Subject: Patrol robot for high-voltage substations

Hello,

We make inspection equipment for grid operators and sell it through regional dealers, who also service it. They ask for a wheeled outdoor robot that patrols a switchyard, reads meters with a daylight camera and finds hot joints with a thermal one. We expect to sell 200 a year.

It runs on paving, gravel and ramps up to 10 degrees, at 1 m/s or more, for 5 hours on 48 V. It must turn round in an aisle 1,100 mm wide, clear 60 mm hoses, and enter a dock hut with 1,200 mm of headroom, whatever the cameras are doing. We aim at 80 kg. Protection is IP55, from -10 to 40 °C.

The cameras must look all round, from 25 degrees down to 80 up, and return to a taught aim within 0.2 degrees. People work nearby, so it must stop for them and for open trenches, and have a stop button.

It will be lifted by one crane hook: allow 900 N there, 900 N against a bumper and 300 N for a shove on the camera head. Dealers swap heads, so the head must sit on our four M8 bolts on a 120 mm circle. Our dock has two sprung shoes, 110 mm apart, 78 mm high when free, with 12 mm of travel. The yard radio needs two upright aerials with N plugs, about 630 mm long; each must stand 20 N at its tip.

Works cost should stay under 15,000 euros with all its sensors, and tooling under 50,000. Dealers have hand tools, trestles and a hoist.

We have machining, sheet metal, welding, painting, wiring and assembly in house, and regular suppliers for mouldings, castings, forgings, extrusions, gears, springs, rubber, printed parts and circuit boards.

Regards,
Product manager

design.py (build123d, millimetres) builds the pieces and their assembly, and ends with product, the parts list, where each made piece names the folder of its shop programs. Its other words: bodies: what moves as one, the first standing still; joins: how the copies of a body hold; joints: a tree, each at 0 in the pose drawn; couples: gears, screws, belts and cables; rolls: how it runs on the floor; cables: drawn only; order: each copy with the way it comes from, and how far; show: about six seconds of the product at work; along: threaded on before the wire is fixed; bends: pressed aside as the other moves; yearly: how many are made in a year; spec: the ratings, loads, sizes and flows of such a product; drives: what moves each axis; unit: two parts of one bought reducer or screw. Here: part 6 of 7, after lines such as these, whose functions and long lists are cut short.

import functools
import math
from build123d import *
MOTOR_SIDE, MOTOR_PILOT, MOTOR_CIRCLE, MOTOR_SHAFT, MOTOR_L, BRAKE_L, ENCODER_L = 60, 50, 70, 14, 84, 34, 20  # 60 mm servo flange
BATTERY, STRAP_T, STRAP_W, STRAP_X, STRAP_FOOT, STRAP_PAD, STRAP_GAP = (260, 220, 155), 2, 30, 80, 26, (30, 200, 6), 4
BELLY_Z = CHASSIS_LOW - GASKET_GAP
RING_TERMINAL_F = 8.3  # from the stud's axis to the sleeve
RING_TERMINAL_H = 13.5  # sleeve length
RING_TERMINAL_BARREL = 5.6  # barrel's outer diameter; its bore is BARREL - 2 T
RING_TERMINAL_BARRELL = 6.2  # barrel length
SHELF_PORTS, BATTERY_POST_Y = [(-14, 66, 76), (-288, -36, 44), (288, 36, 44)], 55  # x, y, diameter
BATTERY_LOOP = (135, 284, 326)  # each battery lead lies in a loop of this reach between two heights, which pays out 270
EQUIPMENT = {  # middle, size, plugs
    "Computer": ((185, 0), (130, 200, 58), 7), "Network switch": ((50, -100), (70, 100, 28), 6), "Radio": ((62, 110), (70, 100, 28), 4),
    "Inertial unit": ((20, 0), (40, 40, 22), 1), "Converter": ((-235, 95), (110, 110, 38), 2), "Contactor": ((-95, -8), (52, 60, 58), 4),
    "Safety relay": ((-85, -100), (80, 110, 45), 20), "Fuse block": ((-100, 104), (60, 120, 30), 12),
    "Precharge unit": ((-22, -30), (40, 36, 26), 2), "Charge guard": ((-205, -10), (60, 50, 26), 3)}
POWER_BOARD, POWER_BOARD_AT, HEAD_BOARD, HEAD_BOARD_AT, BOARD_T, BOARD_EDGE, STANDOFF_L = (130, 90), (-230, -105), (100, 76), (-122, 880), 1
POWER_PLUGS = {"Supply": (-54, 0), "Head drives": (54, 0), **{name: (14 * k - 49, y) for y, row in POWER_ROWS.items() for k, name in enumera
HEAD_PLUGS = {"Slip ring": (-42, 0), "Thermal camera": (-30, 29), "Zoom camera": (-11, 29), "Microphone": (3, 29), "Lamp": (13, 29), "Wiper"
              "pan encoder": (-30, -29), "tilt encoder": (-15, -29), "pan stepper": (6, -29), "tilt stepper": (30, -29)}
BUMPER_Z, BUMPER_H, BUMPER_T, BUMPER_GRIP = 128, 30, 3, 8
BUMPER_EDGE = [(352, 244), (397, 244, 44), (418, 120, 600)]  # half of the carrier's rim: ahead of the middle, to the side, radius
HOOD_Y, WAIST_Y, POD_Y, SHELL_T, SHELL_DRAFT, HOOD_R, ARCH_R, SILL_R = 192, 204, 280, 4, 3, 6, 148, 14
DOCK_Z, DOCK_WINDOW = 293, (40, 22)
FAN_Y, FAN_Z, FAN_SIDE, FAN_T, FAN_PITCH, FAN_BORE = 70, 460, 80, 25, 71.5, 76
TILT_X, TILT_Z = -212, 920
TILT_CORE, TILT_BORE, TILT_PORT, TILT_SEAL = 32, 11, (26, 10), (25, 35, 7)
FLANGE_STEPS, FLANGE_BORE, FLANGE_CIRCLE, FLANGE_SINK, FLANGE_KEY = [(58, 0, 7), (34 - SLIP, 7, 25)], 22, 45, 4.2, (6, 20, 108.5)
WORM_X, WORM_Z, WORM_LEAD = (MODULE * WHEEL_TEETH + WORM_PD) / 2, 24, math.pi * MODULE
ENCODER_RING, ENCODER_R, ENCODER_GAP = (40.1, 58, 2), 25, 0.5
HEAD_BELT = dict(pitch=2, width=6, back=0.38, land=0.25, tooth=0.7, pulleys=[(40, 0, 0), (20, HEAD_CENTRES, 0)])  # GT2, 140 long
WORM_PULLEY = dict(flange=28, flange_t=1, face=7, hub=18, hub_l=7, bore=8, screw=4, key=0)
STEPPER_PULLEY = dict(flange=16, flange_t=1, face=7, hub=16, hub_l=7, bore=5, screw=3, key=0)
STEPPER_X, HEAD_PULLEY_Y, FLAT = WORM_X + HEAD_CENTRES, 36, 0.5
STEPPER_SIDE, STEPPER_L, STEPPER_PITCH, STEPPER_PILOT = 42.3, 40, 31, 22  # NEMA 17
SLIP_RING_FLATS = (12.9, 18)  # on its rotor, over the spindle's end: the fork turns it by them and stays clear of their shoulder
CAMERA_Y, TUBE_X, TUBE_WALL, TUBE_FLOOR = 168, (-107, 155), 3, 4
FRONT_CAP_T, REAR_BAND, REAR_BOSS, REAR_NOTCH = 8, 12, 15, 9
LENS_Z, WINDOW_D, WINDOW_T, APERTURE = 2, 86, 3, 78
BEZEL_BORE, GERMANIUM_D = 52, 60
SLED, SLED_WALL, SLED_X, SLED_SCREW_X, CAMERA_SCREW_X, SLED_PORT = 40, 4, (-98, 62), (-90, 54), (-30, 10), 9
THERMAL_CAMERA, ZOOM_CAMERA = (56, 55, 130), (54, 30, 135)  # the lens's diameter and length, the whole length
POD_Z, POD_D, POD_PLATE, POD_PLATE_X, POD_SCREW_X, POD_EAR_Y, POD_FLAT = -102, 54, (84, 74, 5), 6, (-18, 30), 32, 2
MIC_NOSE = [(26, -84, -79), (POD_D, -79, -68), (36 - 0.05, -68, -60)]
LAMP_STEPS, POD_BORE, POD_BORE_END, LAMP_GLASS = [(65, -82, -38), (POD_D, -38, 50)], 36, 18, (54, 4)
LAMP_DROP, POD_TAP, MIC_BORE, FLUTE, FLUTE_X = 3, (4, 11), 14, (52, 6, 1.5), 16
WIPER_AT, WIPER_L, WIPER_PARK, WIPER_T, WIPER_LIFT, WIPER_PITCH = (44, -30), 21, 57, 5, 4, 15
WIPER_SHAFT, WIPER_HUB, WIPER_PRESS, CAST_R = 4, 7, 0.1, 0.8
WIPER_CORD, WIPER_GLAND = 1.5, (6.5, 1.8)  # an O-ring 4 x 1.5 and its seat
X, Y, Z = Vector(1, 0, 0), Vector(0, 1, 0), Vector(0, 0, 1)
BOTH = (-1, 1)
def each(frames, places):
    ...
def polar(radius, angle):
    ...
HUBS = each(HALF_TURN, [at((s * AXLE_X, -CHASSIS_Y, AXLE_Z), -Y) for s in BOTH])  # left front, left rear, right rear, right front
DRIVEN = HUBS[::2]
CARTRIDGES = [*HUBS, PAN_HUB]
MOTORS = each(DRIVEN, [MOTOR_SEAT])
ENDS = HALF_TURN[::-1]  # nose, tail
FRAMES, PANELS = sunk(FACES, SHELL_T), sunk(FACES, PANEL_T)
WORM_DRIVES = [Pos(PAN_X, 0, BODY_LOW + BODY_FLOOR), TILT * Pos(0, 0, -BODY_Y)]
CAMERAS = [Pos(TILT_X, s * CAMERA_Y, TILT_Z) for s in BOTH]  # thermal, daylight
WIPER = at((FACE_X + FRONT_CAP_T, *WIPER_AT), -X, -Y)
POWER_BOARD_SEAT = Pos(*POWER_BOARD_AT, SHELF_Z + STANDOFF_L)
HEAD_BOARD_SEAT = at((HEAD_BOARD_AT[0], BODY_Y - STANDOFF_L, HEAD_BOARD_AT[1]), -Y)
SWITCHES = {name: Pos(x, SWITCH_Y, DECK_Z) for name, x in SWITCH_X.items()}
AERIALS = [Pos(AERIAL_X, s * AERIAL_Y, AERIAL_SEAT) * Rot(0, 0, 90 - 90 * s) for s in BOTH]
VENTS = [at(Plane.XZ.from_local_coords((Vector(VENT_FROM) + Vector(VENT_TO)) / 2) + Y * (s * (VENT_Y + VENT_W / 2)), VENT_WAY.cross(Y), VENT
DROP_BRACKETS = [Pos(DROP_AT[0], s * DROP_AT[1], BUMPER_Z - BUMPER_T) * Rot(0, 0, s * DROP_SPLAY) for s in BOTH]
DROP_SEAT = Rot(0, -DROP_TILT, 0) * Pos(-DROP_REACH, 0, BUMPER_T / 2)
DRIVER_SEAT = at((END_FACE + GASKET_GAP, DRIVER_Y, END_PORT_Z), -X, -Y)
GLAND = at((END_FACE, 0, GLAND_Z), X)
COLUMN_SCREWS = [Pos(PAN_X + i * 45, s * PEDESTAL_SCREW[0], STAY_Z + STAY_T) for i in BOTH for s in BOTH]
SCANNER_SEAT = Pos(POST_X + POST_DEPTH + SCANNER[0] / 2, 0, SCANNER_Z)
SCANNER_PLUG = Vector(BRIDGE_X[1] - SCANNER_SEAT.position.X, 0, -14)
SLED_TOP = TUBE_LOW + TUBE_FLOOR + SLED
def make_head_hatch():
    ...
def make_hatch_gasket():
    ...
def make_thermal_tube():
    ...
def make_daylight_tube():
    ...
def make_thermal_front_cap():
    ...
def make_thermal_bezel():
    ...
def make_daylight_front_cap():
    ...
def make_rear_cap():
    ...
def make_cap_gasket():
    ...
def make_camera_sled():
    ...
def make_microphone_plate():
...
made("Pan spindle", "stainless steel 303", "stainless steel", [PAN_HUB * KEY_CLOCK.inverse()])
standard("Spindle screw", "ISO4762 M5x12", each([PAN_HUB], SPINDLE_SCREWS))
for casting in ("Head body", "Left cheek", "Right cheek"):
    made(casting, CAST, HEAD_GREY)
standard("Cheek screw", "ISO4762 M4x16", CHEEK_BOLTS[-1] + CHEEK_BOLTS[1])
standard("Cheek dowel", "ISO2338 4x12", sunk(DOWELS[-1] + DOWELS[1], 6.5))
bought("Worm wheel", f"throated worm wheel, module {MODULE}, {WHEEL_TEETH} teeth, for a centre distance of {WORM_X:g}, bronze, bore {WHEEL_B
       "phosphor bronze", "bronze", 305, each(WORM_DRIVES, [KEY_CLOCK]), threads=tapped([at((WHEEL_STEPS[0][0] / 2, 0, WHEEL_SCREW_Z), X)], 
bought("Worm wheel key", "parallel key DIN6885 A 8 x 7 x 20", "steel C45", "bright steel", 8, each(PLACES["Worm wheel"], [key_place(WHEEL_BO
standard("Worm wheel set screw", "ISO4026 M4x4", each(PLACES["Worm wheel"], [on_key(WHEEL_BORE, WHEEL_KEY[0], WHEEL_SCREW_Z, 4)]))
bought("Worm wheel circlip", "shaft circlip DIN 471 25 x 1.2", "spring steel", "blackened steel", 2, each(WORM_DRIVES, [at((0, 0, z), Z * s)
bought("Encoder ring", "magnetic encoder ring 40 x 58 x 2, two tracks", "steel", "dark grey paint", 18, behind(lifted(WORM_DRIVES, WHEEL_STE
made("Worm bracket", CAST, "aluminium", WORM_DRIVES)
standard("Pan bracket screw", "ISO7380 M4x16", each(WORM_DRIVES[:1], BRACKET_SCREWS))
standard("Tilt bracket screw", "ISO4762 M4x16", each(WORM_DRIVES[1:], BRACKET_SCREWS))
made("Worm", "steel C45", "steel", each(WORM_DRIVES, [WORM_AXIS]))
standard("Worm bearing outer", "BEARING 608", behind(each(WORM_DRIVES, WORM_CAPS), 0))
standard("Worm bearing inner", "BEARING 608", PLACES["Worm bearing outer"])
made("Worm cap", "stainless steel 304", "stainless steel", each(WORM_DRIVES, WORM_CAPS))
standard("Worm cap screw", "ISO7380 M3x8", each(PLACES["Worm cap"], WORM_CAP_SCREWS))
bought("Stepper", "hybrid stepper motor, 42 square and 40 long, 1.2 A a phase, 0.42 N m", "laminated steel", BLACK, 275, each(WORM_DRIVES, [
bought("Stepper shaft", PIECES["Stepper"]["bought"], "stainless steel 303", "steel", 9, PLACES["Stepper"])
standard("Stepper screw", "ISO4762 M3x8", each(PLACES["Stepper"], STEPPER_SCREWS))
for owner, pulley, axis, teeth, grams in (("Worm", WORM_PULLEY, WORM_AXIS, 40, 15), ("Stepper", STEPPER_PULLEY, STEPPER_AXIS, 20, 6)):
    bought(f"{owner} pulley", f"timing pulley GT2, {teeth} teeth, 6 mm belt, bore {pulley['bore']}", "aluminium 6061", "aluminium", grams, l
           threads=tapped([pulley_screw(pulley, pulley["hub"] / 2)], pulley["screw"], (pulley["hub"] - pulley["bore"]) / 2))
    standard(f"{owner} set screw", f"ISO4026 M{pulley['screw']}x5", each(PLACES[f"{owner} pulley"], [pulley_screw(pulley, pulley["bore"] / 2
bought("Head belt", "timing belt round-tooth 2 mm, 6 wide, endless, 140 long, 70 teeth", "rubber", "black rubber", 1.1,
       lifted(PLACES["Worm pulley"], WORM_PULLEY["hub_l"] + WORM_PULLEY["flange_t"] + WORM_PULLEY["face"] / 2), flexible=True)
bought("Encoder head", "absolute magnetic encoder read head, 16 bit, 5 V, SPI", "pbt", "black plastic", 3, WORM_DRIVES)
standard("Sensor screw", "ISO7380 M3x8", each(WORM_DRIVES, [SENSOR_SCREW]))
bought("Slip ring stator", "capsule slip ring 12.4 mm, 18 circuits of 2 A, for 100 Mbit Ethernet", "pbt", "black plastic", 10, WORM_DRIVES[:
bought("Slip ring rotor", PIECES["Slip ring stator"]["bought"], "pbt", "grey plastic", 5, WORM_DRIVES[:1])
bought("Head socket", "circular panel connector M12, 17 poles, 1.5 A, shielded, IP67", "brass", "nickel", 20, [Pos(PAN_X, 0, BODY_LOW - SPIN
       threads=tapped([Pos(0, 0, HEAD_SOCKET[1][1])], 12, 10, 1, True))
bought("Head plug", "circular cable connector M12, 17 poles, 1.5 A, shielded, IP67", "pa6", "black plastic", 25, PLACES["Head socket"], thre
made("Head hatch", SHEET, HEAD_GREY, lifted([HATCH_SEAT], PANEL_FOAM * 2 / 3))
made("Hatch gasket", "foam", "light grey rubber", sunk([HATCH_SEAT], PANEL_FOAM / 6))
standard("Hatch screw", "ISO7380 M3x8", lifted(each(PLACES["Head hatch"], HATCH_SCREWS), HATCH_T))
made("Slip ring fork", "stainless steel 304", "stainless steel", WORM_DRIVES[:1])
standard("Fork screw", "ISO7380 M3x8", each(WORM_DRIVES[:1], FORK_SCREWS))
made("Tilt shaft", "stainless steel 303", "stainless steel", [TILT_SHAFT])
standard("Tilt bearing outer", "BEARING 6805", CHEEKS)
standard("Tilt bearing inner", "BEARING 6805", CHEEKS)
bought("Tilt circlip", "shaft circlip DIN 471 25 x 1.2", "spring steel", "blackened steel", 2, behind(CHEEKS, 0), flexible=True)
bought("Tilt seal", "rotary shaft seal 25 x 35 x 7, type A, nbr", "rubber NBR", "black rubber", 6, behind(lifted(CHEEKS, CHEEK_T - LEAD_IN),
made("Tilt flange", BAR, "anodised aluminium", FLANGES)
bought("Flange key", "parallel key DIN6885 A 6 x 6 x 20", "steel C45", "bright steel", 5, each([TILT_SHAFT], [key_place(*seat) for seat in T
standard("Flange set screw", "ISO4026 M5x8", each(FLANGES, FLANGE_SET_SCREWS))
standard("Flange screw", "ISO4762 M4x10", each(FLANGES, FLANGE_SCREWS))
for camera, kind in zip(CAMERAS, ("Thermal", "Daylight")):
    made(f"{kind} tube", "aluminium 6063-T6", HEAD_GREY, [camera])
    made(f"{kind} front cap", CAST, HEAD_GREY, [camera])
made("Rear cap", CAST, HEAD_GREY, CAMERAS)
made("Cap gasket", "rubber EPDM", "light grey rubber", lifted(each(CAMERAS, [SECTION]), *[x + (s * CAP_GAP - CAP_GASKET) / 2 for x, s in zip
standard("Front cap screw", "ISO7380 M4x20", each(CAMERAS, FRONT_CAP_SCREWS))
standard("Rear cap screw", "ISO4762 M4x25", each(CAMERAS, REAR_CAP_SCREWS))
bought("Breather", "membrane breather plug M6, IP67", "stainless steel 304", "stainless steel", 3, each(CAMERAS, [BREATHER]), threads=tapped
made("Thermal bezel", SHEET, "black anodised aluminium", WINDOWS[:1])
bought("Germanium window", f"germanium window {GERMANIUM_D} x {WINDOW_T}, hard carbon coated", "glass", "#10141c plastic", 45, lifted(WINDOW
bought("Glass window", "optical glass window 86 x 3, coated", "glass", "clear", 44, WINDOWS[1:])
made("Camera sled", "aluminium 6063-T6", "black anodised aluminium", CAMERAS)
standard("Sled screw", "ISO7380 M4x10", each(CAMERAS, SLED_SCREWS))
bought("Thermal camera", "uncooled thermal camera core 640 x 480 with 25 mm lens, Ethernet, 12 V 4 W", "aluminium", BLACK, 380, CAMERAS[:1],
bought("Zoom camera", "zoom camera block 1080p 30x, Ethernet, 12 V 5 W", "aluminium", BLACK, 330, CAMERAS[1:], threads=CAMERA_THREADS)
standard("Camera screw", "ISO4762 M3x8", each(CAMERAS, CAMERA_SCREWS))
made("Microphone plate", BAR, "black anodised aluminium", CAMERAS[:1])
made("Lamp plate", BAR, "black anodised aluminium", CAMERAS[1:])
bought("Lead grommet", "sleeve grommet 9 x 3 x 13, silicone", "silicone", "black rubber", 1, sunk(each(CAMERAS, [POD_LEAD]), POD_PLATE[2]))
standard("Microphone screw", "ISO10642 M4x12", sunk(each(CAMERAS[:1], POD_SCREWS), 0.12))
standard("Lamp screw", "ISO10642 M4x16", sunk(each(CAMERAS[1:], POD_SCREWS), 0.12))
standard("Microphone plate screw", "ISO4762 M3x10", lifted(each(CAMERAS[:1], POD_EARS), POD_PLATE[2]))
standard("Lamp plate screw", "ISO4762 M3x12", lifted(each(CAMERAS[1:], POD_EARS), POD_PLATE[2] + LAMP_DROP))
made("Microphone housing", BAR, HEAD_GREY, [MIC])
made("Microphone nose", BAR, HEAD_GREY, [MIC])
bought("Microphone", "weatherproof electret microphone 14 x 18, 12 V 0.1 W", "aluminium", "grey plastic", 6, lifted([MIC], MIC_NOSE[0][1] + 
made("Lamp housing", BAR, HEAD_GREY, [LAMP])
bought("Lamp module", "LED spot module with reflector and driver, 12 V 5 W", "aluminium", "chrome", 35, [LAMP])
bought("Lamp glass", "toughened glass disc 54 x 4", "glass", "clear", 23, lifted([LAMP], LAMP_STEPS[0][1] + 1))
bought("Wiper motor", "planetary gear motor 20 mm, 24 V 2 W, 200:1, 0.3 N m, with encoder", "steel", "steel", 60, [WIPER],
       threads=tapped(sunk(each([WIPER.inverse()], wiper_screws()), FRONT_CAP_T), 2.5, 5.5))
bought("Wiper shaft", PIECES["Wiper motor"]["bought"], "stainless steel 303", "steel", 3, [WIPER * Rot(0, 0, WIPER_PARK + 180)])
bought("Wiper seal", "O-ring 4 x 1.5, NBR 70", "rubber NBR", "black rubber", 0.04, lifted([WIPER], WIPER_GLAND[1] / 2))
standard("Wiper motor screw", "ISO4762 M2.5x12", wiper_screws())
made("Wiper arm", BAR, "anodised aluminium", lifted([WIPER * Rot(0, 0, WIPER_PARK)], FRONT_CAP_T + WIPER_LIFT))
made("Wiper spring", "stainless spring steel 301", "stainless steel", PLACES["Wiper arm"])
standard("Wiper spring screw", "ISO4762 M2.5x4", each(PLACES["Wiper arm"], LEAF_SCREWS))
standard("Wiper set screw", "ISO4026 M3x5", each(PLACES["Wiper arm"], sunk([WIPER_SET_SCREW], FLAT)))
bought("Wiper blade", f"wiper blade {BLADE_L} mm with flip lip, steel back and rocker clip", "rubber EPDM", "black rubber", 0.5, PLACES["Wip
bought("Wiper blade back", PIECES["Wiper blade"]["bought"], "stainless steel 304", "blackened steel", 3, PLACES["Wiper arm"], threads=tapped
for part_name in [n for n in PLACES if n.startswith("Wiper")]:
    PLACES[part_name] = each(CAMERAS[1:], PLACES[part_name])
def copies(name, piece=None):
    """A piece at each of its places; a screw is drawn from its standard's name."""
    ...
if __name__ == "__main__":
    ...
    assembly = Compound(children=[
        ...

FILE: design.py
        *copies("Worm", make_worm()),  # Worm
        *copies("Worm bearing outer", make_outer_ring("608")),  # Worm bearing outer
        *copies("Worm bearing inner", make_inner_ring("608")),  # Worm bearing inner
        *copies("Worm cap", make_worm_cap()),  # Worm cap
        *copies("Worm cap screw"),  # Worm cap screw
        *copies("Stepper", make_stepper()),  # Stepper
        *copies("Stepper shaft", make_flatted_shaft(5, 4 - STEPPER_L, 24, 9)),  # Stepper shaft
        *copies("Stepper screw"),  # Stepper screw
        *copies("Worm pulley", make_pulley(WORM_PULLEY, HEAD_BELT, 0)),  # Worm pulley
        *copies("Worm set screw"),  # Worm set screw
        *copies("Stepper pulley", make_pulley(STEPPER_PULLEY, HEAD_BELT, 1)),  # Stepper pulley
        *copies("Stepper set screw"),  # Stepper set screw
        *copies("Head belt", make_belt(HEAD_BELT)),  # Head belt
        *copies("Encoder head", make_encoder_head()),  # Encoder head
        *copies("Sensor screw"),  # Sensor screw
        *copies("Slip ring stator", make_slip_ring_stator()),  # Slip ring stator
        *copies("Slip ring rotor", make_slip_ring_rotor()),  # Slip ring rotor
        *copies("Head socket", make_revolved(HEAD_SOCKET)),  # Head socket
        *copies("Head plug", make_head_plug()),  # Head plug
        *copies("Head hatch", make_head_hatch()),  # Head hatch
        *copies("Hatch gasket", make_hatch_gasket()),  # Hatch gasket
        *copies("Hatch screw"),  # Hatch screw
        *copies("Slip ring fork", make_slip_ring_fork()),  # Slip ring fork
        *copies("Fork screw"),  # Fork screw
        *copies("Tilt shaft", make_tilt_shaft()),  # Tilt shaft
        *copies("Tilt bearing outer", make_outer_ring("6805")),  # Tilt bearing outer
        *copies("Tilt bearing inner", make_inner_ring("6805")),  # Tilt bearing inner
        *copies("Tilt circlip", make_shaft_clip(25)),  # Tilt circlip
        *copies("Tilt seal", make_seal(*TILT_SEAL)),  # Tilt seal
        *copies("Tilt flange", make_tilt_flange()),  # Tilt flange
        *copies("Flange key", make_key(*FLANGE_KEY)),  # Flange key
        *copies("Flange set screw"),  # Flange set screw
        *copies("Flange screw"),  # Flange screw
        *copies("Thermal tube", make_thermal_tube()),  # Thermal tube
        *copies("Thermal front cap", make_thermal_front_cap()),  # Thermal front cap
        *copies("Daylight tube", make_daylight_tube()),  # Daylight tube
        *copies("Daylight front cap", make_daylight_front_cap()),  # Daylight front cap
        *copies("Rear cap", make_rear_cap()),  # Rear cap
        *copies("Cap gasket", make_cap_gasket()),  # Cap gasket
        *copies("Front cap screw"),  # Front cap screw
        *copies("Rear cap screw"),  # Rear cap screw
        *copies("Breather", make_breather()),  # Breather
        *copies("Thermal bezel", make_thermal_bezel()),  # Thermal bezel
        *copies("Germanium window", make_ring(0, GERMANIUM_D, WINDOW_T)),  # Germanium window
        *copies("Glass window", make_ring(0, WINDOW_D, WINDOW_T)),  # Glass window
        *copies("Camera sled", make_camera_sled()),  # Camera sled
        *copies("Sled screw"),  # Sled screw
        *copies("Thermal camera", make_camera(*THERMAL_CAMERA)),  # Thermal camera
        *copies("Zoom camera", make_camera(*ZOOM_CAMERA)),  # Zoom camera
        *copies("Camera screw"),  # Camera screw
        *copies("Microphone plate", make_microphone_plate()),  # Microphone plate
        *copies("Lamp plate", make_lamp_plate()),  # Lamp plate
        *copies("Lead grommet", make_ring(3.1, SLED_PORT, POD_PLATE[2] + TUBE_FLOOR + SLED_WALL)),  # Lead grommet
        *copies("Microphone screw"),  # Microphone screw
        *copies("Lamp screw"),  # Lamp screw
        *copies("Microphone plate screw"),  # Microphone plate screw
        *copies("Lamp plate screw"),  # Lamp plate screw
        *copies("Microphone housing", make_microphone_housing()),  # Microphone housing
        *copies("Microphone nose", make_microphone_nose()),  # Microphone nose
        *copies("Microphone", make_ring(0, 13.9, 18)),  # Microphone
        *copies("Lamp housing", make_lamp_housing()),  # Lamp housing
        *copies("Lamp module", make_lamp_module()),  # Lamp module
        *copies("Lamp glass", make_ring(0, *LAMP_GLASS)),  # Lamp glass
        *copies("Wiper motor", make_wiper_motor()),  # Wiper motor
        *copies("Wiper shaft", make_flatted_shaft(4, -12, FRONT_CAP_T + WIPER_LIFT + WIPER_T, FRONT_CAP_T + WIPER_LIFT)),  # Wiper shaft
        *copies("Wiper seal", Torus((WIPER_SHAFT + WIPER_GLAND[0]) / 4, WIPER_CORD / 2)),  # Wiper seal
        *copies("Wiper motor screw"),  # Wiper motor screw
        *copies("Wiper arm", make_wiper_arm()),  # Wiper arm
        *copies("Wiper spring", make_wiper_spring()),  # Wiper spring
        *copies("Wiper spring screw"),  # Wiper spring screw
        *copies("Wiper set screw"),  # Wiper set screw
        *copies("Wiper blade", make_wiper_blade()),  # Wiper blade
        *copies("Wiper blade back", make_wiper_blade_back()),  # Wiper blade back
    ])

# ================================================================ bodies, joins, order of assembly, cables
def every(*names):
    return [f"{name}-{k + 1}" for name in names for k in range(len(PLACES[name]))]


def share(k, of, *names):
    """The copies that belong to the k-th of several like sub-assemblies."""
    return [copy for name in names for n in [len(PLACES[name]) // of] for copy in every(name)[k * n:(k + 1) * n]]


def place_of(copy):
    name, _, number = copy.rpartition("-")
    return PLACES[name][int(number) - 1]


def spot(frame, *point):
    return (frame * Pos(*point)).position


def way(frame, direction=Z):
    return spot(frame, *direction) - frame.position


def joined(kind, parts, hosts):
    """Each part with its host; the parts are shared evenly among the hosts."""
    return [[part, hosts[k * len(hosts) // len(parts)], kind] for k, part in enumerate(parts)]


def hinge(name, on, frame, **more):
    return {"name": name, "type": "hinge", "on": on, "moves": name, "at": frame.position, "axis": way(frame), **more}


def put(parts, *moves):
    """One step; the moves lead from the parts' place outward."""
    step = {"put": [parts] if isinstance(parts, str) else parts}
    if len(moves) == 1:
        step.update({"from": moves[0].normalized(), "travel": moves[0].length})
    elif moves:
        step["path"] = list(moves)
    return step


def fit(parts, travel=40):
    """Steps for parts that each come along their own z axis."""
    ways = {}
    for part in parts:
        ways.setdefault(tuple(round(v, 5) + 0 for v in way(place_of(part))), []).append(part)
    return [put(alike, Vector(axis) * travel) for axis, alike in ways.items()]


def group(name, steps, *moves):
    return [{"group": name, "steps": steps}, put(f"@{name}", *moves)]


SIDES, HEAD_AXES = ("left", "right"), ("pan", "tilt")
WHEEL_NAMES = ["left front wheel", "left rear wheel", "right rear wheel", "right front wheel"]
WORM_DRIVE_FIXED = ("Worm bracket", "Worm bearing outer", "Worm cap", "Worm cap screw", "Stepper", "Stepper screw", "Head belt", "Encoder head", "Sensor screw")
WORM_WHEEL_SET = ("Worm wheel", "Worm wheel key", "Worm wheel set screw", "Worm wheel circlip", "Encoder ring")
WIPER_SET = every("Wiper shaft", "Wiper arm", "Wiper set screw", "Wiper spring", "Wiper spring screw", "Wiper blade", "Wiper blade back")
WHEEL_AXLES = [copy for pair in zip(every("Axle"), every("Idle axle")) for copy in pair]
TUB_NUTS = every("Housing nut", "Bridge nut", "Sill nut", "Plate nut", "Belly nut", "Guard nut")
BOTH_BRIDGES = every("Bridge", "Tower bridge")
BRIDGE_CLINCHES = [every("Table nut")[:len(COLUMN_SCREWS)], every("Table nut", "Aerial nut")[len(COLUMN_SCREWS):]]
CAMERA_PIECES = list(PLACES)[list(PLACES).index("Tilt flange"):]

bodies = {"chassis": ["Chassis tub-1"]}
for k, wheel in enumerate(WHEEL_NAMES):
    bodies[wheel] = (share(k, 4, "Wheel key", "Pulley key", "Rim", "Rim ring", "Rim screw", "Tyre", "Inner tube", "Valve", "Wheel washer", "Wheel screw", "Drive pulley", "Pulley set screw")
                     + share(k, 5, "Hub bearing inner", "Inner spacer", "Axle circlip") + [WHEEL_AXLES[k]])
for k, side in enumerate(SIDES):
    bodies[WHEEL_NAMES[2 * k]] += share(k, 2, "Coupling hub", "Coupling disc", "Coupling key", "Coupling screw", "Reducer output", "Reducer key")
    bodies.update({f"{side} rotor": share(k, 2, "Motor rotor", "Reducer input"), f"{side} idler": share(k, 2, "Idler pulley"), f"{side} fan": share(k, 2, "Fan rotor")})
bodies["head"] = (every("Head body", "Left cheek", "Right cheek", "Cheek screw", "Cheek dowel", "Pan bracket screw", "Tilt bracket screw", "Slip ring rotor", "Slip ring fork", "Fork screw",
                        "Tilt bearing outer", "Tilt seal", "Head board", "Head hatch", "Hatch gasket", "Hatch screw", *WORM_DRIVE_FIXED) + share(1, 2, "Standoff", "Board screw")
                  + share(4, 5, "Bearing housing", "Housing screw", "Hub bearing outer", "Outer spacer", "Housing circlip", "Hub seal"))
bodies["cameras"] = [c for c in every("Tilt shaft", "Tilt bearing inner", "Tilt circlip", *CAMERA_PIECES) if c not in WIPER_SET] + share(1, 2, *WORM_WHEEL_SET)
bodies["wiper"] = WIPER_SET
for k, axis in enumerate(HEAD_AXES):
    bodies[f"{axis} worm"] = share(k, 2, "Worm", "Worm bearing inner", "Worm pulley", "Worm set screw")
    bodies[f"{axis} stepper"] = share(k, 2, "Stepper shaft", "Stepper pulley", "Stepper set screw")

joins = [
    *joined("weld", every("Chassis end"), ["Chassis tub-1"]),  # MIG
    *joined("weld", every("Tower foot", "Tower head", "Tower gusset"), ["Tower post-1"]), *joined("weld", every("Tower gusset"), every("Tower foot", "Tower head")),  # TIG
    ["Eye boss-1", "Tower head-1", "weld"], *joined("weld", every("Bridge rib"), BOTH_BRIDGES),  # TIG
    *joined("press", every("Motor rotor"), every("Reducer input")),  # the reducer's input has a clamping collar, which lets the motor go
    *joined("glue", every("Valve"), every("Inner tube")),  # vulcanised
    *joined("press", TUB_NUTS, ["Chassis tub-1"]), *joined("press", every("Panel pin"), every("Nose panel", "Tail door")),
    *joined("press", BRIDGE_CLINCHES[0], BOTH_BRIDGES[:1]), *joined("press", BRIDGE_CLINCHES[1], BOTH_BRIDGES[1:]),
    *[join for parts, host in (("Bumper nut", "Chassis end"), ("Strap nut", "Battery strap"), ("Stay nut", "Pedestal stay"), ("Hub bearing outer", "Bearing housing"),
                               ("End hatch nut", "Chassis end"), ("Sensor bracket nut", "Bumper carrier"), ("Panel standoff", "Panel frame"), ("Fan nut", "Tail door"),
                               ("Hub seal", "Bearing housing"), ("Worm bearing outer", "Worm bracket"), ("Worm bearing inner", "Worm"),
                               ("Tilt bearing inner", "Tilt shaft"), ("Cheek dowel", "Head body"), ("Pan dowel", "Pan base")) for join in joined("press", every(parts), every(host))],
    *joined("press", every("Hub bearing inner"), [*WHEEL_AXLES, "Pan spindle-1"]),
    *joined("press", every("Tilt seal"), every("Left cheek", "Right cheek")),
    ["Left tower cover-1", "Right tower cover-1", "glue"],
    *joined("glue", every("Splash apron", "Nose apron", "Tail apron"), every("Left wheel guard", "Right wheel guard", "End hatch")),
    *joined("glue", every("Left shell", "Right shell", "Panel frame", "Seam strip"), ["Hood-1"]), *joined("glue", every("Seam strip"), every("Left shell", "Right shell")),
    *joined("glue", every("Inlet filter", "Lead grommet"), every("Left shell", "Right shell", "Thermal tube", "Daylight tube")),
    *joined("glue", every("Trim boss"), every("Left shell", "Right shell")), *joined("glue", every("Slope boss"), every("Left tower cover", "Right tower cover")),
    *joined("glue", every("Front neck collar", "Rear neck collar"), every("Pedestal front", "Pedestal back")),
    *[join for parts, host in (("Safety edge", "Bumper carrier"), ("Dock sensor", "Nose panel"), ("Aerial collar", "Aerial base"), ("Aerial rod", "Aerial base"), ("Strap pad", "Battery strap"),
                               ("Thermal bezel", "Thermal front cap"), ("Scanner collar", "Tower post"), ("Encoder ring", "Worm wheel"), ("Slip ring stator", "Pan spindle"), ("Head socket", "Pan spindle"),
                               ("Germanium window", "Thermal bezel"), ("Glass window", "Daylight front cap"), ("Microphone", "Microphone nose"), ("Microphone nose", "Microphone housing"),
                               ("Lamp module", "Lamp housing"), ("Lamp glass", "Lamp housing"), ("Fan cowl", "Tail door"), ("Outlet filter", "Tail door")) for join in joined("glue", every(parts), every(host))],
]


def cartridge_steps(k, shaft):
    out, mine = way(CARTRIDGES[k]), functools.partial(share, k, 5)
    near, far = zip(mine("Hub bearing outer"), mine("Hub bearing inner"))
    return [put(mine("Bearing housing")), *[put(list(parts), out * -60) for parts in (far, mine("Outer spacer", "Inner spacer"), near, mine("Housing circlip"))],
            put(mine("Hub seal"), out * 20), put(shaft, out * 170), put(mine("Axle circlip"), out * -110)]


def side_drive_steps(k):
    """One side: the slack belt is laid over both pulleys and the idler raised into it; the drive slides along the floor, with its level tongue into the disc.

    All of it passes the battery bay, so that belt, disc and drive are changed with the shell and the equipment plate in place.
    """
    out, mine = way(DRIVEN[k]), functools.partial(share, k, 2)
    hubs, clamps = mine("Coupling hub"), mine("Coupling screw")
    inward, down = X * -DRIVEN[k].position.X, Z * -280
    idler = [put(mine("Idler stud")), put(mine("Idler pulley", "Idler inner ring"), out * -45), *fit(mine("Idler circlip"))]
    drive = [put(mine("Reducer case", "Reducer output", "Reducer input")), put(mine("Wheel motor", "Motor rotor", "Motor brake", "Motor encoder"), Z * 50), *fit(mine("Motor screw"), 160),
             *fit(mine("Reducer key")), put(mine("Drive bracket"), out * 70), *fit(mine("Reducer screw"), 70), put(hubs[1], out * 50), *fit(clamps[1:])]
    return [{"put": mine("Drive belt"), "in_place": "wound"}, *group(f"{SIDES[k]} idler", idler, Z * -20, out * -60, down),
            *fit(mine("Idler cover")), *fit(mine("Idler washer")), *fit(mine("Idler screw"), 50), *fit(mine("Coupling key"), 25),
            put(hubs[0], out * -50, inward, down), *fit(clamps[:1]), put(mine("Coupling disc"), out * -20, inward, down),
            *group(f"{SIDES[k]} drive", drive, inward, down), *fit(mine("Drive foot screw"), 25)]


def contact_steps():
    carrier = [put("Contact carrier-1")]
    for k in range(2):
        mine = functools.partial(share, k, 2)
        carrier += group(f"contact {k + 1}", [put(mine("Charging contact")), *fit(mine("Contact stud"), 50), *fit(mine("Contact nut"))], Z * -50)
    return [*group("contacts", [*carrier, *fit(every("Contact screw")), *fit(["Carrier gasket-1"])], Z * -40), *fit(every("Carrier screw", "Stud bush")), *fit(every("Stud nut")),
            *[put(share(k, 2, "Ring lug", "Lug sleeve"), Z * 20) for k in range(2)], *fit(every("Lug washer")), *fit(every("Lug nut"))]


def bumper_steps(k):
    out, mine = X * BOTH[k], functools.partial(share, k, 2)
    steps = [*fit(mine("Gland")), *fit(mine("Gland nut"), 20), *group(f"bumper {k + 1}", [put(mine("Bumper carrier")), *fit(mine("Sensor bracket nut"))], out * 40),
             *fit(mine("Bumper screw")), put(mine("Safety edge"), out * 90)]
    for j in (2 * k, 2 * k + 1):
        sensor = [put(share(j, 4, "Sensor bracket")), *fit(share(j, 4, "Drop sensor")), *fit(share(j, 4, "Drop sensor nut"))]
        steps += group(f"floor sensor {j + 1}", sensor, Z * -50)
    return [*steps, *fit(mine("Sensor bracket screw"), 50)]


def end_hatch_steps(k):
    out, mine = X * BOTH[k], functools.partial(share, k, 2)
    hatch = [put(mine("End hatch")), *fit(mine("Motor driver")), *fit(mine("Driver screw")), put(("Nose apron-1", "Tail apron-1")[k], out * 20)]
    return [*fit(mine("End gasket"), 70), *group(f"end hatch {k + 1}", hatch, out * 100), *fit(mine("End hatch screw"), 70)]


def worm_drive_steps(k):
    along, mine = way(WORM_DRIVES[k], Y), functools.partial(share, k, 2)
    bearings = list(zip(mine("Worm bearing outer"), mine("Worm bearing inner")))
    belt = [put(mine("Worm pulley")), {"put": mine("Head belt"), "in_place": "wound"}, *fit(mine("Stepper pulley"), -20)]  # both pulleys are laid in the slack belt, and go on with it
    return [put(mine("Worm bracket")), *fit(mine("Encoder head"), 50), *fit(mine("Sensor screw"), 50), put(mine("Worm"), along * 80),
            *[put(list(pair), along * (40 * s)) for pair, s in zip(bearings, BOTH)], *fit(mine("Worm cap")), *fit(mine("Worm cap screw")),
            put(mine("Stepper", "Stepper shaft"), along * -90), *fit(mine("Stepper screw")), *group(f"{HEAD_AXES[k]} belt", belt, along * 40),
            *fit(mine("Worm set screw", "Stepper set screw"), 10)]


def worm_wheel_steps(k, *moves):
    mine = functools.partial(share, k, 2)
    first, second = mine("Worm wheel circlip")[::-BOTH[k]]
    wheel = [put(mine("Worm wheel")), *fit(mine("Encoder ring"), 20)]
    return [put(first, *moves), *fit(mine("Worm wheel key")), *group(f"{HEAD_AXES[k]} wheel", wheel, *moves), put(second, *moves), *fit(mine("Worm wheel set screw"), 20)]


def camera_steps(k):
    out, mine, kind = Y * BOTH[k], functools.partial(share, k, 2), ("Thermal", "Daylight")[k]
    tube = [put(f"{kind} tube-1"), put(mine("Tilt flange"), out * -40), *fit(mine("Flange screw")), *fit(mine("Breather"))]
    sled = [put(mine("Camera sled")), put(("Thermal camera-1", "Zoom camera-1")[k], Z * 20), *fit(mine("Camera screw"), 50)]
    cap = [put(f"{kind} front cap-1"), put(("Thermal bezel-1", "Glass window-1")[k], X * -50)]
    if k:
        wiper = [put("Wiper arm-1"), *fit(["Wiper spring-1"]), *fit(every("Wiper spring screw")[:2]), put(every("Wiper blade", "Wiper blade back"), X * 10), *fit(every("Wiper spring screw")[2:])]
        cap += [put("Wiper seal-1", X * 10), put(every("Wiper motor", "Wiper shaft"), X * 30), *fit(every("Wiper motor screw")),
                *group("wiper", wiper, X * -50), *fit(every("Wiper set screw"), 8)]
        pod, name = [put("Lamp housing-1"), put("Lamp module-1", X * -40), put("Lamp glass-1", X * -20)], "Lamp"
    else:
        cap.append(put("Germanium window-1", X * 20))
        pod, name = [put("Microphone housing-1"), put("Microphone nose-1", X * -20), put("Microphone-1", X * -30)], "Microphone"
    pod += [put(f"{name} plate-1", Z * 20), *fit(every(f"{name} screw"))]
    return [*group(f"{kind} tube", tube, out * 50), *fit(mine("Flange set screw"), 160),
            *group(f"{kind} sled", sled, X * -220), *fit(mine("Sled screw")), *fit(mine("Lead grommet"), -20), *group(name, pod, Z * -80), *fit(every(f"{name} plate screw"), 70),
            *[put(gasket, X * (20 * s)) for gasket, s in zip(mine("Cap gasket"), BOTH)], *group(f"{kind} cap", cap, X * -40), put(mine("Rear cap"), X * 40),
            *fit(mine("Front cap screw", "Rear cap screw"), 60)]

def head_steps():
    """The cameras' leads pass the tilt shaft with bare crimps; they get their plug housings, and go on the board, through the hatch."""
    cheeks = [[put(f"{side.title()} cheek-1"), *fit(share(k, 2, "Tilt seal"), -20)] for k, side in enumerate(SIDES)]
    shaft = [put("Tilt shaft-1"), *worm_wheel_steps(1, Y * -100), *fit(every("Tilt circlip"), -60),
             *[put(share(k, 2, "Tilt bearing outer", "Tilt bearing inner"), Y * (50 * s)) for k, s in enumerate(BOTH)]]
    cheeks[0] += [*group("tilt shaft", shaft, Y * 60), *group("tilt drive", worm_drive_steps(1), X * 15, Y * 220), *fit(every("Tilt bracket screw"))]
    cheeks[1] += [*fit(share(1, 2, "Standoff")), *fit(["Head board-1"]), *fit(share(1, 2, "Board screw"))]
    pan = [*cartridge_steps(4, "Pan spindle-1"), put(every("Slip ring stator", "Slip ring rotor"), Z * 50), put("Head socket-1", Z * -20)]
    return [put("Head body-1"), *fit(every("Cheek dowel")), *group("pan cartridge", pan, Z * -80), *fit(share(4, 5, "Housing screw"), 90),
            *worm_wheel_steps(0, Z * 55, Y * -130), *group("pan drive", worm_drive_steps(0), X * 7.5, Y * 140), *fit(every("Pan bracket screw")),
            put("Slip ring fork-1", Z * 15, Y * 130), *fit(every("Fork screw"), 20), *group("pan base", [put("Pan base-1"), *fit(every("Pan dowel"), 20)], Z * -40), *fit(every("Spindle screw")),
            *group("left cheek", cheeks[0], Y * -220), *group("right cheek", cheeks[1], Y * 70), *fit(every("Cheek screw")), *fit(every("Flange key")),
            *camera_steps(0), *camera_steps(1), *fit(["Hatch gasket-1"]), *fit(["Head hatch-1"]), *fit(every("Hatch screw"))]


def lined(cover, parts, *moves):
    """A cover goes on with what is bonded into it."""
    return group(f"{cover} lined", [put(f"{cover}-1"), *parts], *moves)


def shell_steps():
    frames, sides = [], []
    for k, s in enumerate(BOTH):
        frames += group(f"frame {k + 1}", [put(share(k, 2, "Panel frame")), *fit(share(k, 2, "Panel standoff"), -20)], way(FRAMES[k]) * -20)
        parts = [*fit(share(k, 2, "Trim boss"), 100), put(share(k, 2, "Inlet filter"), way(VENTS[k]) * 15, Y * (-100 * s))]
        sides += lined(f"{SIDES[k].title()} shell", parts, Y * (30 * s))
    return [put("Hood-1"), *frames, *sides, *[put(strip, Vector(0, -s, -1) * 30) for strip, s in zip(every("Seam strip"), BOTH)],
            *[put(share(k, 2, "Shoulder plate", "Tail plate"), Y * (20 * s)) for k, s in enumerate(BOTH)], *fit(every("Trim screw")),
            put(every("Stop button", "Stop button head"), Z * 30), *fit(every("Reset button", "Key switch", "Main switch")), *fit(every("Contact block", "Isolator block"), -380)]


def order_of_assembly():
    steps = [put("Chassis tub-1"), *fit(TUB_NUTS, 12)]
    for k, s in enumerate(BOTH):
        steps += group(f"end {k + 1}", [put(share(k, 2, "Chassis end")), *fit(share(k, 2, "Bumper nut", "End hatch nut"))], X * (20 * s))
    for k, hub in enumerate(HUBS):
        mine = functools.partial(share, k, 4)
        steps += [*group(f"cartridge {k + 1}", [*cartridge_steps(k, WHEEL_AXLES[k]), *fit(mine("Pulley key", "Wheel key"))], way(hub) * 110), *fit(share(k, 5, "Housing screw"), 100),
                  put(mine("Drive pulley"), way(hub) * -95, Z * 280), *fit(mine("Pulley set screw"), 25)]
    steps += [*fit(every("Tow nut", "Blanking plug")), *[put(screw, X * 25, Y * -place_of(screw).position.Y, Z * 200) for screw in every("Tow screw")],
              *side_drive_steps(0), *side_drive_steps(1), *contact_steps()]
    battery = [put("Belly plate-1"), *fit(every("Drain valve"), 20), *[put(copy, Z * 40) for copy in every("Belly gasket", "Battery tray", "Battery")]]
    for k, s in enumerate(BOTH):
        mine = functools.partial(share, k, 2)
        battery += [*group(f"strap {k + 1}", [put(mine("Battery strap")), *fit(mine("Strap nut")), *fit(mine("Strap pad"), -170)], Z * 170), *fit(mine("Strap screw"))]
        steps += [*bumper_steps(k), *[put(copy, Y * (30 * s)) for copy in [*mine("Sill bracket"), f"{SIDES[k].title()} wheel guard-1"]], put(mine("Jack block"), Y * (110 * s))]
    steps += [*group("battery", battery, Z * -190), *fit(every("Belly washer")), *fit(every("Belly screw")),
              *fit(every("Tow eye")), *fit(every("Grille post")), *fit(every("Post screw"), 25), *fit(["Grille-1"]), *fit(every("Grille screw")),
              *fit(every("Sill screw", "Guard screw")), *fit(every("Jack screw"), 60),
              put(every("Splash apron"), Z * 70), put("Equipment plate-1", Z * 20), *fit(every("Plate screw")), *fit(every(*EQUIPMENT), 80), *fit(every("Equipment screw"), 80),
              *fit(share(0, 2, "Standoff")), *fit(["Power board-1"], 80), *fit(share(0, 2, "Board screw"))]
    for k in range(2):
        bridge = [put(BOTH_BRIDGES[k]), *fit(share(k, 2, "Bridge rib"), -240), *fit(BRIDGE_CLINCHES[k]), *fit(["Port grommet-2"] if k else [], -30),
                  *fit(share(k, 2, "Shell post")), *fit(share(k, 2, "Shell post foot screw"))]
        steps += [*group(f"bridge {k + 1}", bridge, Z * 130), *fit(share(k, 2, "Bridge screw"))]
    nose = [put("Nose panel-1"), *fit(share(0, 2, "Panel pin")), *fit(every("Range sensor"), 50), *fit(every("Range sensor nut"), 50), *fit(["Dock sensor-1"], -20)]
    tail = [put("Tail door-1"), *fit(share(1, 2, "Panel pin") + every("Fan nut")), put("Fan cowl-1", way(PANELS[1]) * 40), *fit(["Outlet filter-1"], -20),
            *fit(every("Fan filter")), *[step for k in range(2) for step in fit(share(k, 2, "Fan frame", "Fan rotor"))], *fit(every("Fan screw"))]
    column_foot = [put("Column foot-1"), *fit(["Port grommet-1"], -30)]
    post = [put("Tower foot-1"), put("Tower post-1", Z * 20), put("Tower head-1", Z * 20), put("Eye boss-1", Z * 20), put(every("Tower gusset"), X * 120)]
    steps += [*[put(copy, Y * (30 * s)) for copy, s in zip(every("Aerial bracket"), BOTH)], *fit(every("Aerial screw"), 100), *fit(every("Aerial socket"), -30), *fit(every("Socket nut")),
              *fit(every("Column gasket", "Tower gasket")), *group("shell", shell_steps(), Z * 400), *fit(every("Shell post screw", "Panel gasket")), *fit(every("Tower cleat")), *fit(every("Cleat screw")),
              *end_hatch_steps(0), *end_hatch_steps(1), *group("nose", nose, way(PANELS[0]) * 60), *group("tail", tail, way(PANELS[1]) * 60), *fit(every("Panel screw"))]
    for k, wheel in enumerate(WHEEL_NAMES):
        mine = functools.partial(share, k, 4)
        parts = [put(mine("Rim")), *fit(mine("Tyre", "Inner tube"), -90), put(mine("Valve"), way(PLACES["Valve"][k]) * 10.4, way(HUBS[k]) * -60),
                 *fit(mine("Rim ring"), -30), *fit(mine("Rim screw"))]
        steps += [*group(wheel, parts, way(HUBS[k]) * 100), *fit(mine("Wheel washer")), *fit(mine("Wheel screw"))]
    steps += [*fit(every("Tower packer", "Column packer", "Foot gasket")), *group("tower post", post, Z * 30), *fit(every("Tower foot screw")), put(every("Scanner", "Scanner hood"), X * 130), *fit(every("Scanner screw")),
              put("Scanner collar-1", X * 150), *group("column foot", column_foot, Z * 30), *fit(every("Eye seal", "Column side"))]
    for k in range(2):
        steps += group(f"stay {k + 1}", [put(share(k, 2, "Pedestal stay")), *fit(share(k, 2, "Stay nut"))], Z * 170)
    steps += fit(every("Column screw"))
    tower = [*lined("Left tower cover", [put(share(0, 2, "Slope boss"), Y * 160)]), *lined("Right tower cover", [put(share(1, 2, "Slope boss"), Y * -160)], Y * 30)]
    return [*steps, *group("tower", tower, Z * 460), *fit(every("Skirt screw")),
            put("Tower panel-1", X * -30), *fit(every("Tower screw", "Slope screw")), *fit(["Eye bolt-1"]),
            *group("head", head_steps(), Z * 350), *fit(every("Pan bolt"), 30), *fit(["Head plug-1"], -20),
            *lined("Pedestal front", [put("Front neck collar-1", X * 100)], X * -180), *lined("Pedestal back", [put("Rear neck collar-1", X * -100)], X * 112, Y * 320),
            *fit(every("Pedestal washer")), *fit(every("Pedestal screw")),
            *[step for k in range(2) for step in group(f"aerial {k + 1}", [put(share(k, 2, "Aerial base", "Aerial rod")), *fit(share(k, 2, "Aerial collar"), -50)], Z * 60)]]


def laid(body, d, *corners):
    """The points of a cable that runs straight from corner to corner, with bends of a little over three diameters."""
    points = [Vector(corner) for corner in corners]
    ways = [(b - a).normalized() for a, b in zip(points, points[1:])]
    through = [[body, points[0], ways[0]]]
    for point, a, b in zip(points[1:], ways, ways[1:]):
        reach = 3.3 * d * math.tan(math.radians(a.get_angle(b)) / 2)
        through += [[body, point - a * reach, a], [body, point + b * reach, b]]
    return [*through, [body, points[-1], ways[-1]]]


def cable(kind, *corners, body="chassis"):
    return {"d": kind[0], "finish": kind[1], "through": laid(body, kind[0], *corners)}


def over(a, b, z):
    """The corners of a lead that rises from one plug to a height and drops into another."""
    return [a, Vector(a.X, a.Y, z), Vector(b.X, b.Y, z), b]


def power_plug(name, aside=0):
    return spot(POWER_BOARD_SEAT, POWER_PLUGS[name][0], POWER_PLUGS[name][1] + aside, BOARD_T)


def head_plug(name, out=0):
    return spot(HEAD_BOARD_SEAT, *HEAD_PLUGS[name], BOARD_T + out)


def terminal(name, aside=0, across=0):
    return spot(SWITCHES[name], aside, across, -SHELL_T - 42)


PLUS, MINUS, TWIN, FEED = (6, "red rubber"), (6, "black rubber"), (7, "orange rubber"), (4, "black rubber")
DATA, SIGNAL, GUARD, LEAD = (4.5, "blue rubber"), (3.5, "grey rubber"), (4, "yellow rubber"), (2.4, "grey rubber")
AUDIO, FAN_WIRES, CHARGE = (3, "black rubber"), [(1.4, "red rubber"), (1.4, "black rubber")], [(4, "red rubber"), (4, "black rubber")]

def battery_lead(kind, k, far, z):
    (x, y), (reach, low, high) = BATTERY_POSTS[k], BATTERY_LOOP
    loop = [(x, y, BELLY_Z + STRAP_T + BATTERY[2] + 10), (x, y, low), (x, y - reach, low), (x, y - reach, high)]
    return cable(kind, *loop, *over(Vector(x, y, high), far, z))


def supply_cables():
    fuse = functools.partial(plug, "Fuse block")
    found = [battery_lead(PLUS, 0, fuse(4), 418), battery_lead(MINUS, 1, fuse(6), 418), battery_lead(SIGNAL, 2, power_plug("Battery data"), 487)]
    return found + [cable(kind, *over(a, b, z)) for kind, a, b, z in (
        (PLUS, fuse(3), terminal("Main switch", 7), 478), (PLUS, terminal("Main switch", -7), fuse(2), 470),
        (PLUS, fuse(0), plug("Contactor", 3), 445), (PLUS, plug("Contactor", 2), fuse(1), 455), (FEED, fuse(9), plug("Precharge unit", 1), 436),
        (TWIN, fuse(8), plug("Converter", 1), 428), (TWIN, plug("Converter", 0), power_plug("Supply"), 428),
        (TWIN, plug("Charge guard", 2), fuse(10), 447), (CHARGE[0], fuse(11), terminal("Main switch", 7, -10), 473),
        (FEED, power_plug("Computer"), plug("Computer", 3), 451), (FEED, power_plug("Network switch"), plug("Network switch", 4), 453), (FEED, power_plug("Radio"), plug("Radio", 2), 485),
        (SIGNAL, terminal("Key switch", -7), power_plug("Key switch"), 420))]


def stop_cables():
    relay = functools.partial(plug, "Safety relay")
    return [cable(kind, *over(a, b, z)) for kind, a, b, z in (
        (GUARD, terminal("Key switch", -1), relay(0), 484), (GUARD, terminal("Reset button"), relay(1), 474), (GUARD, terminal("Stop button"), relay(2), 426),
        (FEED, power_plug("Safety relay"), relay(3), 433), (FEED, power_plug("Head drives"), relay(14), 438), (SIGNAL, relay(4), plug("Computer", 1), 484),
        (GUARD, relay(11), plug("Precharge unit", 0), 434), (GUARD, relay(12), plug("Contactor", 1), 462), (SIGNAL, relay(13), plug("Contactor", 0), 438))]


def data_cables():
    found = [cable(kind, *over(a, b, z)) for kind, a, b, z in (
        (DATA, plug("Computer", 2), plug("Network switch", 1), 440), (DATA, plug("Network switch", 5), plug("Radio", 0), 412),
        (SIGNAL, plug("Inertial unit", 0), plug("Computer", 4), 437), (SIGNAL, power_plug("Serial"), plug("Computer", 0), 446))]
    for side, socket, port, z in zip(BOTH, AERIALS, (1, 3), (421, 408)):
        foot = spot(socket, 0, 0, AERIAL_SOCKET[0][1])
        found.append(cable(FEED, foot, foot - Z * 18, (100, side * 225, foot.Z - 18), *over(Vector(100, side * 170, foot.Z - 18), plug("Radio", port), z)))
    for kind, start, side, z in ((FEED, power_plug("Scanner"), 1, 496), (DATA, plug("Network switch", 0), -1, 490)):
        found.append(cable(kind, *over(start, spot(SCANNER_SEAT, *(SCANNER_PLUG + Y * (2.9 * side))), z)))
    for k, (kind, start, z) in enumerate(((DATA, plug("Network switch", 3), 508), (DATA, plug("Network switch", 2), 514), (FEED, plug("Safety relay", 19), 502), (FEED, power_plug("Head"), 502))):
        found.append(cable(kind, *over(start, spot(PLACES["Head plug"][0], *polar(3.1, 45 - 90 * k), HEAD_PLUG[0][1]), z)))
    found.append(cable(MINUS, spot(PLACES["Head socket"][0], 0, 0, HEAD_SOCKET[-1][1]), spot(WORM_DRIVES[0], 0, 0, SLIP_RING_Z - 30)))
    for side, sonar, fan, z in zip(("Right", "Left"), PLACES["Range sensor"], PLACES["Fan frame"][::-1], (518, 505)):
        back, pad = spot(sonar, 0, 0, SONAR[0][1] - 14), power_plug(f"{side} sonar")
        found.append(cable(SIGNAL, spot(sonar, 0, 0, SONAR[0][1]), back, *[Vector(back.X, -95, back.Z)] * (back.Y > 0), (pad.X, pad.Y, back.Z), pad))
        found += [cable(wire, *over(spot(fan, 0, -FAN_SIDE / 2, FAN_T - 6) + Y * s, power_plug(f"{side} fan", s), z)) for wire, s in zip(FAN_WIRES, BOTH)]
    return [*found, cable(SIGNAL, spot(PLACES["Dock sensor"][0], 0, DOCK_WINDOW[1] / 2 + 7, -7), *over(spot(PLACES["Dock sensor"][0], 0, 105, -7), power_plug("Dock sensor"), 396)[1:])]


def end_cables(k):
    """One end of the chassis: the driver's five cables, and the leads of brake, safety edge, floor sensors and, at the nose, charging contacts. Corners are those of the tail.

    The driver's cables lie in loops, so that it comes out on its hatch until its plugs are reached.
    """
    relay = functools.partial(plug, "Safety relay")
    supply, motor, bus, stop, encoder = [spot(DRIVER_SEAT, *p) for p in DRIVER_PLUGS]

    def here(*corners):
        return [spot(ENDS[k], *corner) for corner in corners]

    def risen(kind, corners, lane, far, z):
        """A lead that goes on to its lane (x and y in the equipment plate's port, and the height where it joins it), and up to a plug."""
        return cable(kind, *here(*corners), *over(*here(Vector(SHELF_PORTS[2][:2]) + Vector(lane)), far, z))

    def loop(socket, width):
        return [socket, socket - Y * 30, socket - Y * 30 - X * width]

    brake = spot(MOTORS[1], -MOTOR_SIDE / 2, 0, MOTOR_L + BRAKE_L / 2)
    found = [risen(TWIN, loop(supply, 53), (5, 12, supply.Z), plug("Fuse block", 5 + 2 * k), (454, 456)[k]),
             risen(SIGNAL, loop(bus, 30), (6, 0, bus.Z), plug("Computer", 5 + k), (492, 468)[k]),
             risen(GUARD, loop(stop, 30), (6, -10, stop.Z), relay(7 + k), (480, 445)[k]),
             risen(SIGNAL, [brake, brake + X * 14], (3, -17, brake.Z), relay(9 + k), (440, 436)[k])]
    for kind, socket, out, z in ((MINUS, motor, 12, MOTOR_L - 12), (SIGNAL, encoder, -2, MOTOR_L + BRAKE_L + 8)):
        start, turn = spot(MOTORS[1], -MOTOR_SIDE / 2 - out, 0, z), socket - Y * 70
        found.append(cable(kind, *here(start, start + X * 22, (start.X + 22, turn.Y, turn.Z), turn, socket)))
    for s, far, z in ((0, relay(5 + k), (492, 440)[k]), (-1, relay(15 + 2 * k), (510, 432)[k]), (1, relay(16 + 2 * k), (514, 456)[k])):
        hole = GLAND.position + Vector(0, *polar(2.3, 90 - 120 * s))
        if s:
            sensor = DROP_BRACKETS[s > 0] * DROP_SEAT
            outside = [*[spot(sensor, 0, 0, DROP_BARREL[-1][1] + out) for out in (0, 12)], hole + Vector(34, 45 * s), hole + X * 34]
        else:
            outside = [(BUMPER_EDGE[-1][0] - BUMPER_GRIP, 0, hole.Z)]
        found.append(risen(SIGNAL if s else GUARD, [*outside, hole - X * 18, hole + Vector(-60, 6 * s), hole + Vector(-60, 6 * s, 40)], (-14 + 3 * s, 9 + 4 * s, 220), far, z))
    for j, lug in enumerate(() if k else each(ENDS[:1], PLACES["Ring lug"])):
        bend = RING_TERMINAL_F + RING_TERMINAL_H + 20
        corners = [spot(lug, x, 0, RING_TERMINAL_BARREL / 2 + z) for x, z in ((RING_TERMINAL_F + RING_TERMINAL_BARRELL - 0.8, 0), (bend, 0), (bend, 45))]
        found.append(risen(CHARGE[j], corners, (-16 + 2 * j, -4 - 7 * j, 220), plug("Charge guard", j), 418))
    return found


def head_cables():
    ring, pad = spot(WORM_DRIVES[0], 0, 0, SLIP_RING_Z + SLIP_RING_FLATS[1]), head_plug("Slip ring")
    found = [cable(FEED, ring, (ring.X, ring.Y, pad.Z), head_plug("Slip ring", 30), pad, body="head")]
    for axis, drive in zip(HEAD_AXES, WORM_DRIVES):
        for name, corners in (("stepper", [(STEPPER_X, -6, WORM_Z + STEPPER_SIDE / 2), (STEPPER_X, -6, 56)]),
                              ("encoder", [(ENCODER_R, -6, 12), (ENCODER_R, -17, 12), (66, -17, 12), (66, -17, 56)])):
            found.append(cable(LEAD, *[spot(drive, *c) for c in corners], head_plug(f"{axis} {name}", 28), head_plug(f"{axis} {name}"), body="head"))
    tunnel, pod_x = SLED_TOP - SLED / 2, CAMERA_SCREW_X[1]
    to_pod = [(SLED_X[1] + 14, -31, tunnel), (SLED_X[1] + 14, 0, tunnel), (pod_x, 0, tunnel)]
    for name, kind, k, aside, corners in (  # corners in the housing, y outward
            ("Thermal camera", FEED, 0, 0, [(55, -29.5, 0), (55, 0, 0), (TUBE_X[0] + 4 + THERMAL_CAMERA[2], 0, 0)]),
            ("Zoom camera", FEED, 1, 0, [(55, -29.5, 0), (55, 0, 0), (TUBE_X[0] + 4 + ZOOM_CAMERA[2], 0, 0)]),
            ("Microphone", AUDIO, 0, 3.4, [*to_pod, (pod_x, 0, POD_Z), (MIC_NOSE[0][1] + 20, 0, POD_Z)]),
            ("Lamp", LEAD, 1, 3.4, [*to_pod, (pod_x, 0, POD_Z - LAMP_DROP), (lamp_bore()[1][2], 0, POD_Z - LAMP_DROP)]),
            ("Wiper", LEAD, 1, -3.4, [(-3.4, -31, 42), (-3.4, WIPER_AT[0], 42), (-3.4, *WIPER_AT), (WIPER.position.X + 52, *WIPER_AT)])):
        s, pad = BOTH[k], head_plug(name)
        lead = cable(kind, pad, (pad.X, 3 * s, pad.Z), (pad.X, 3 * s, TILT_Z + 20), body="head")
        inside = [spot(CAMERAS[k], x, s * y, z) for x, y, z in [(aside, corners[0][1], 0), *corners]]
        lead["through"] += laid("cameras", kind[0], (TILT_X + aside, 3 * s, TILT_Z + 22), (TILT_X + aside, 3 * s, TILT_Z), *inside)
        found.append(lead)
    return found
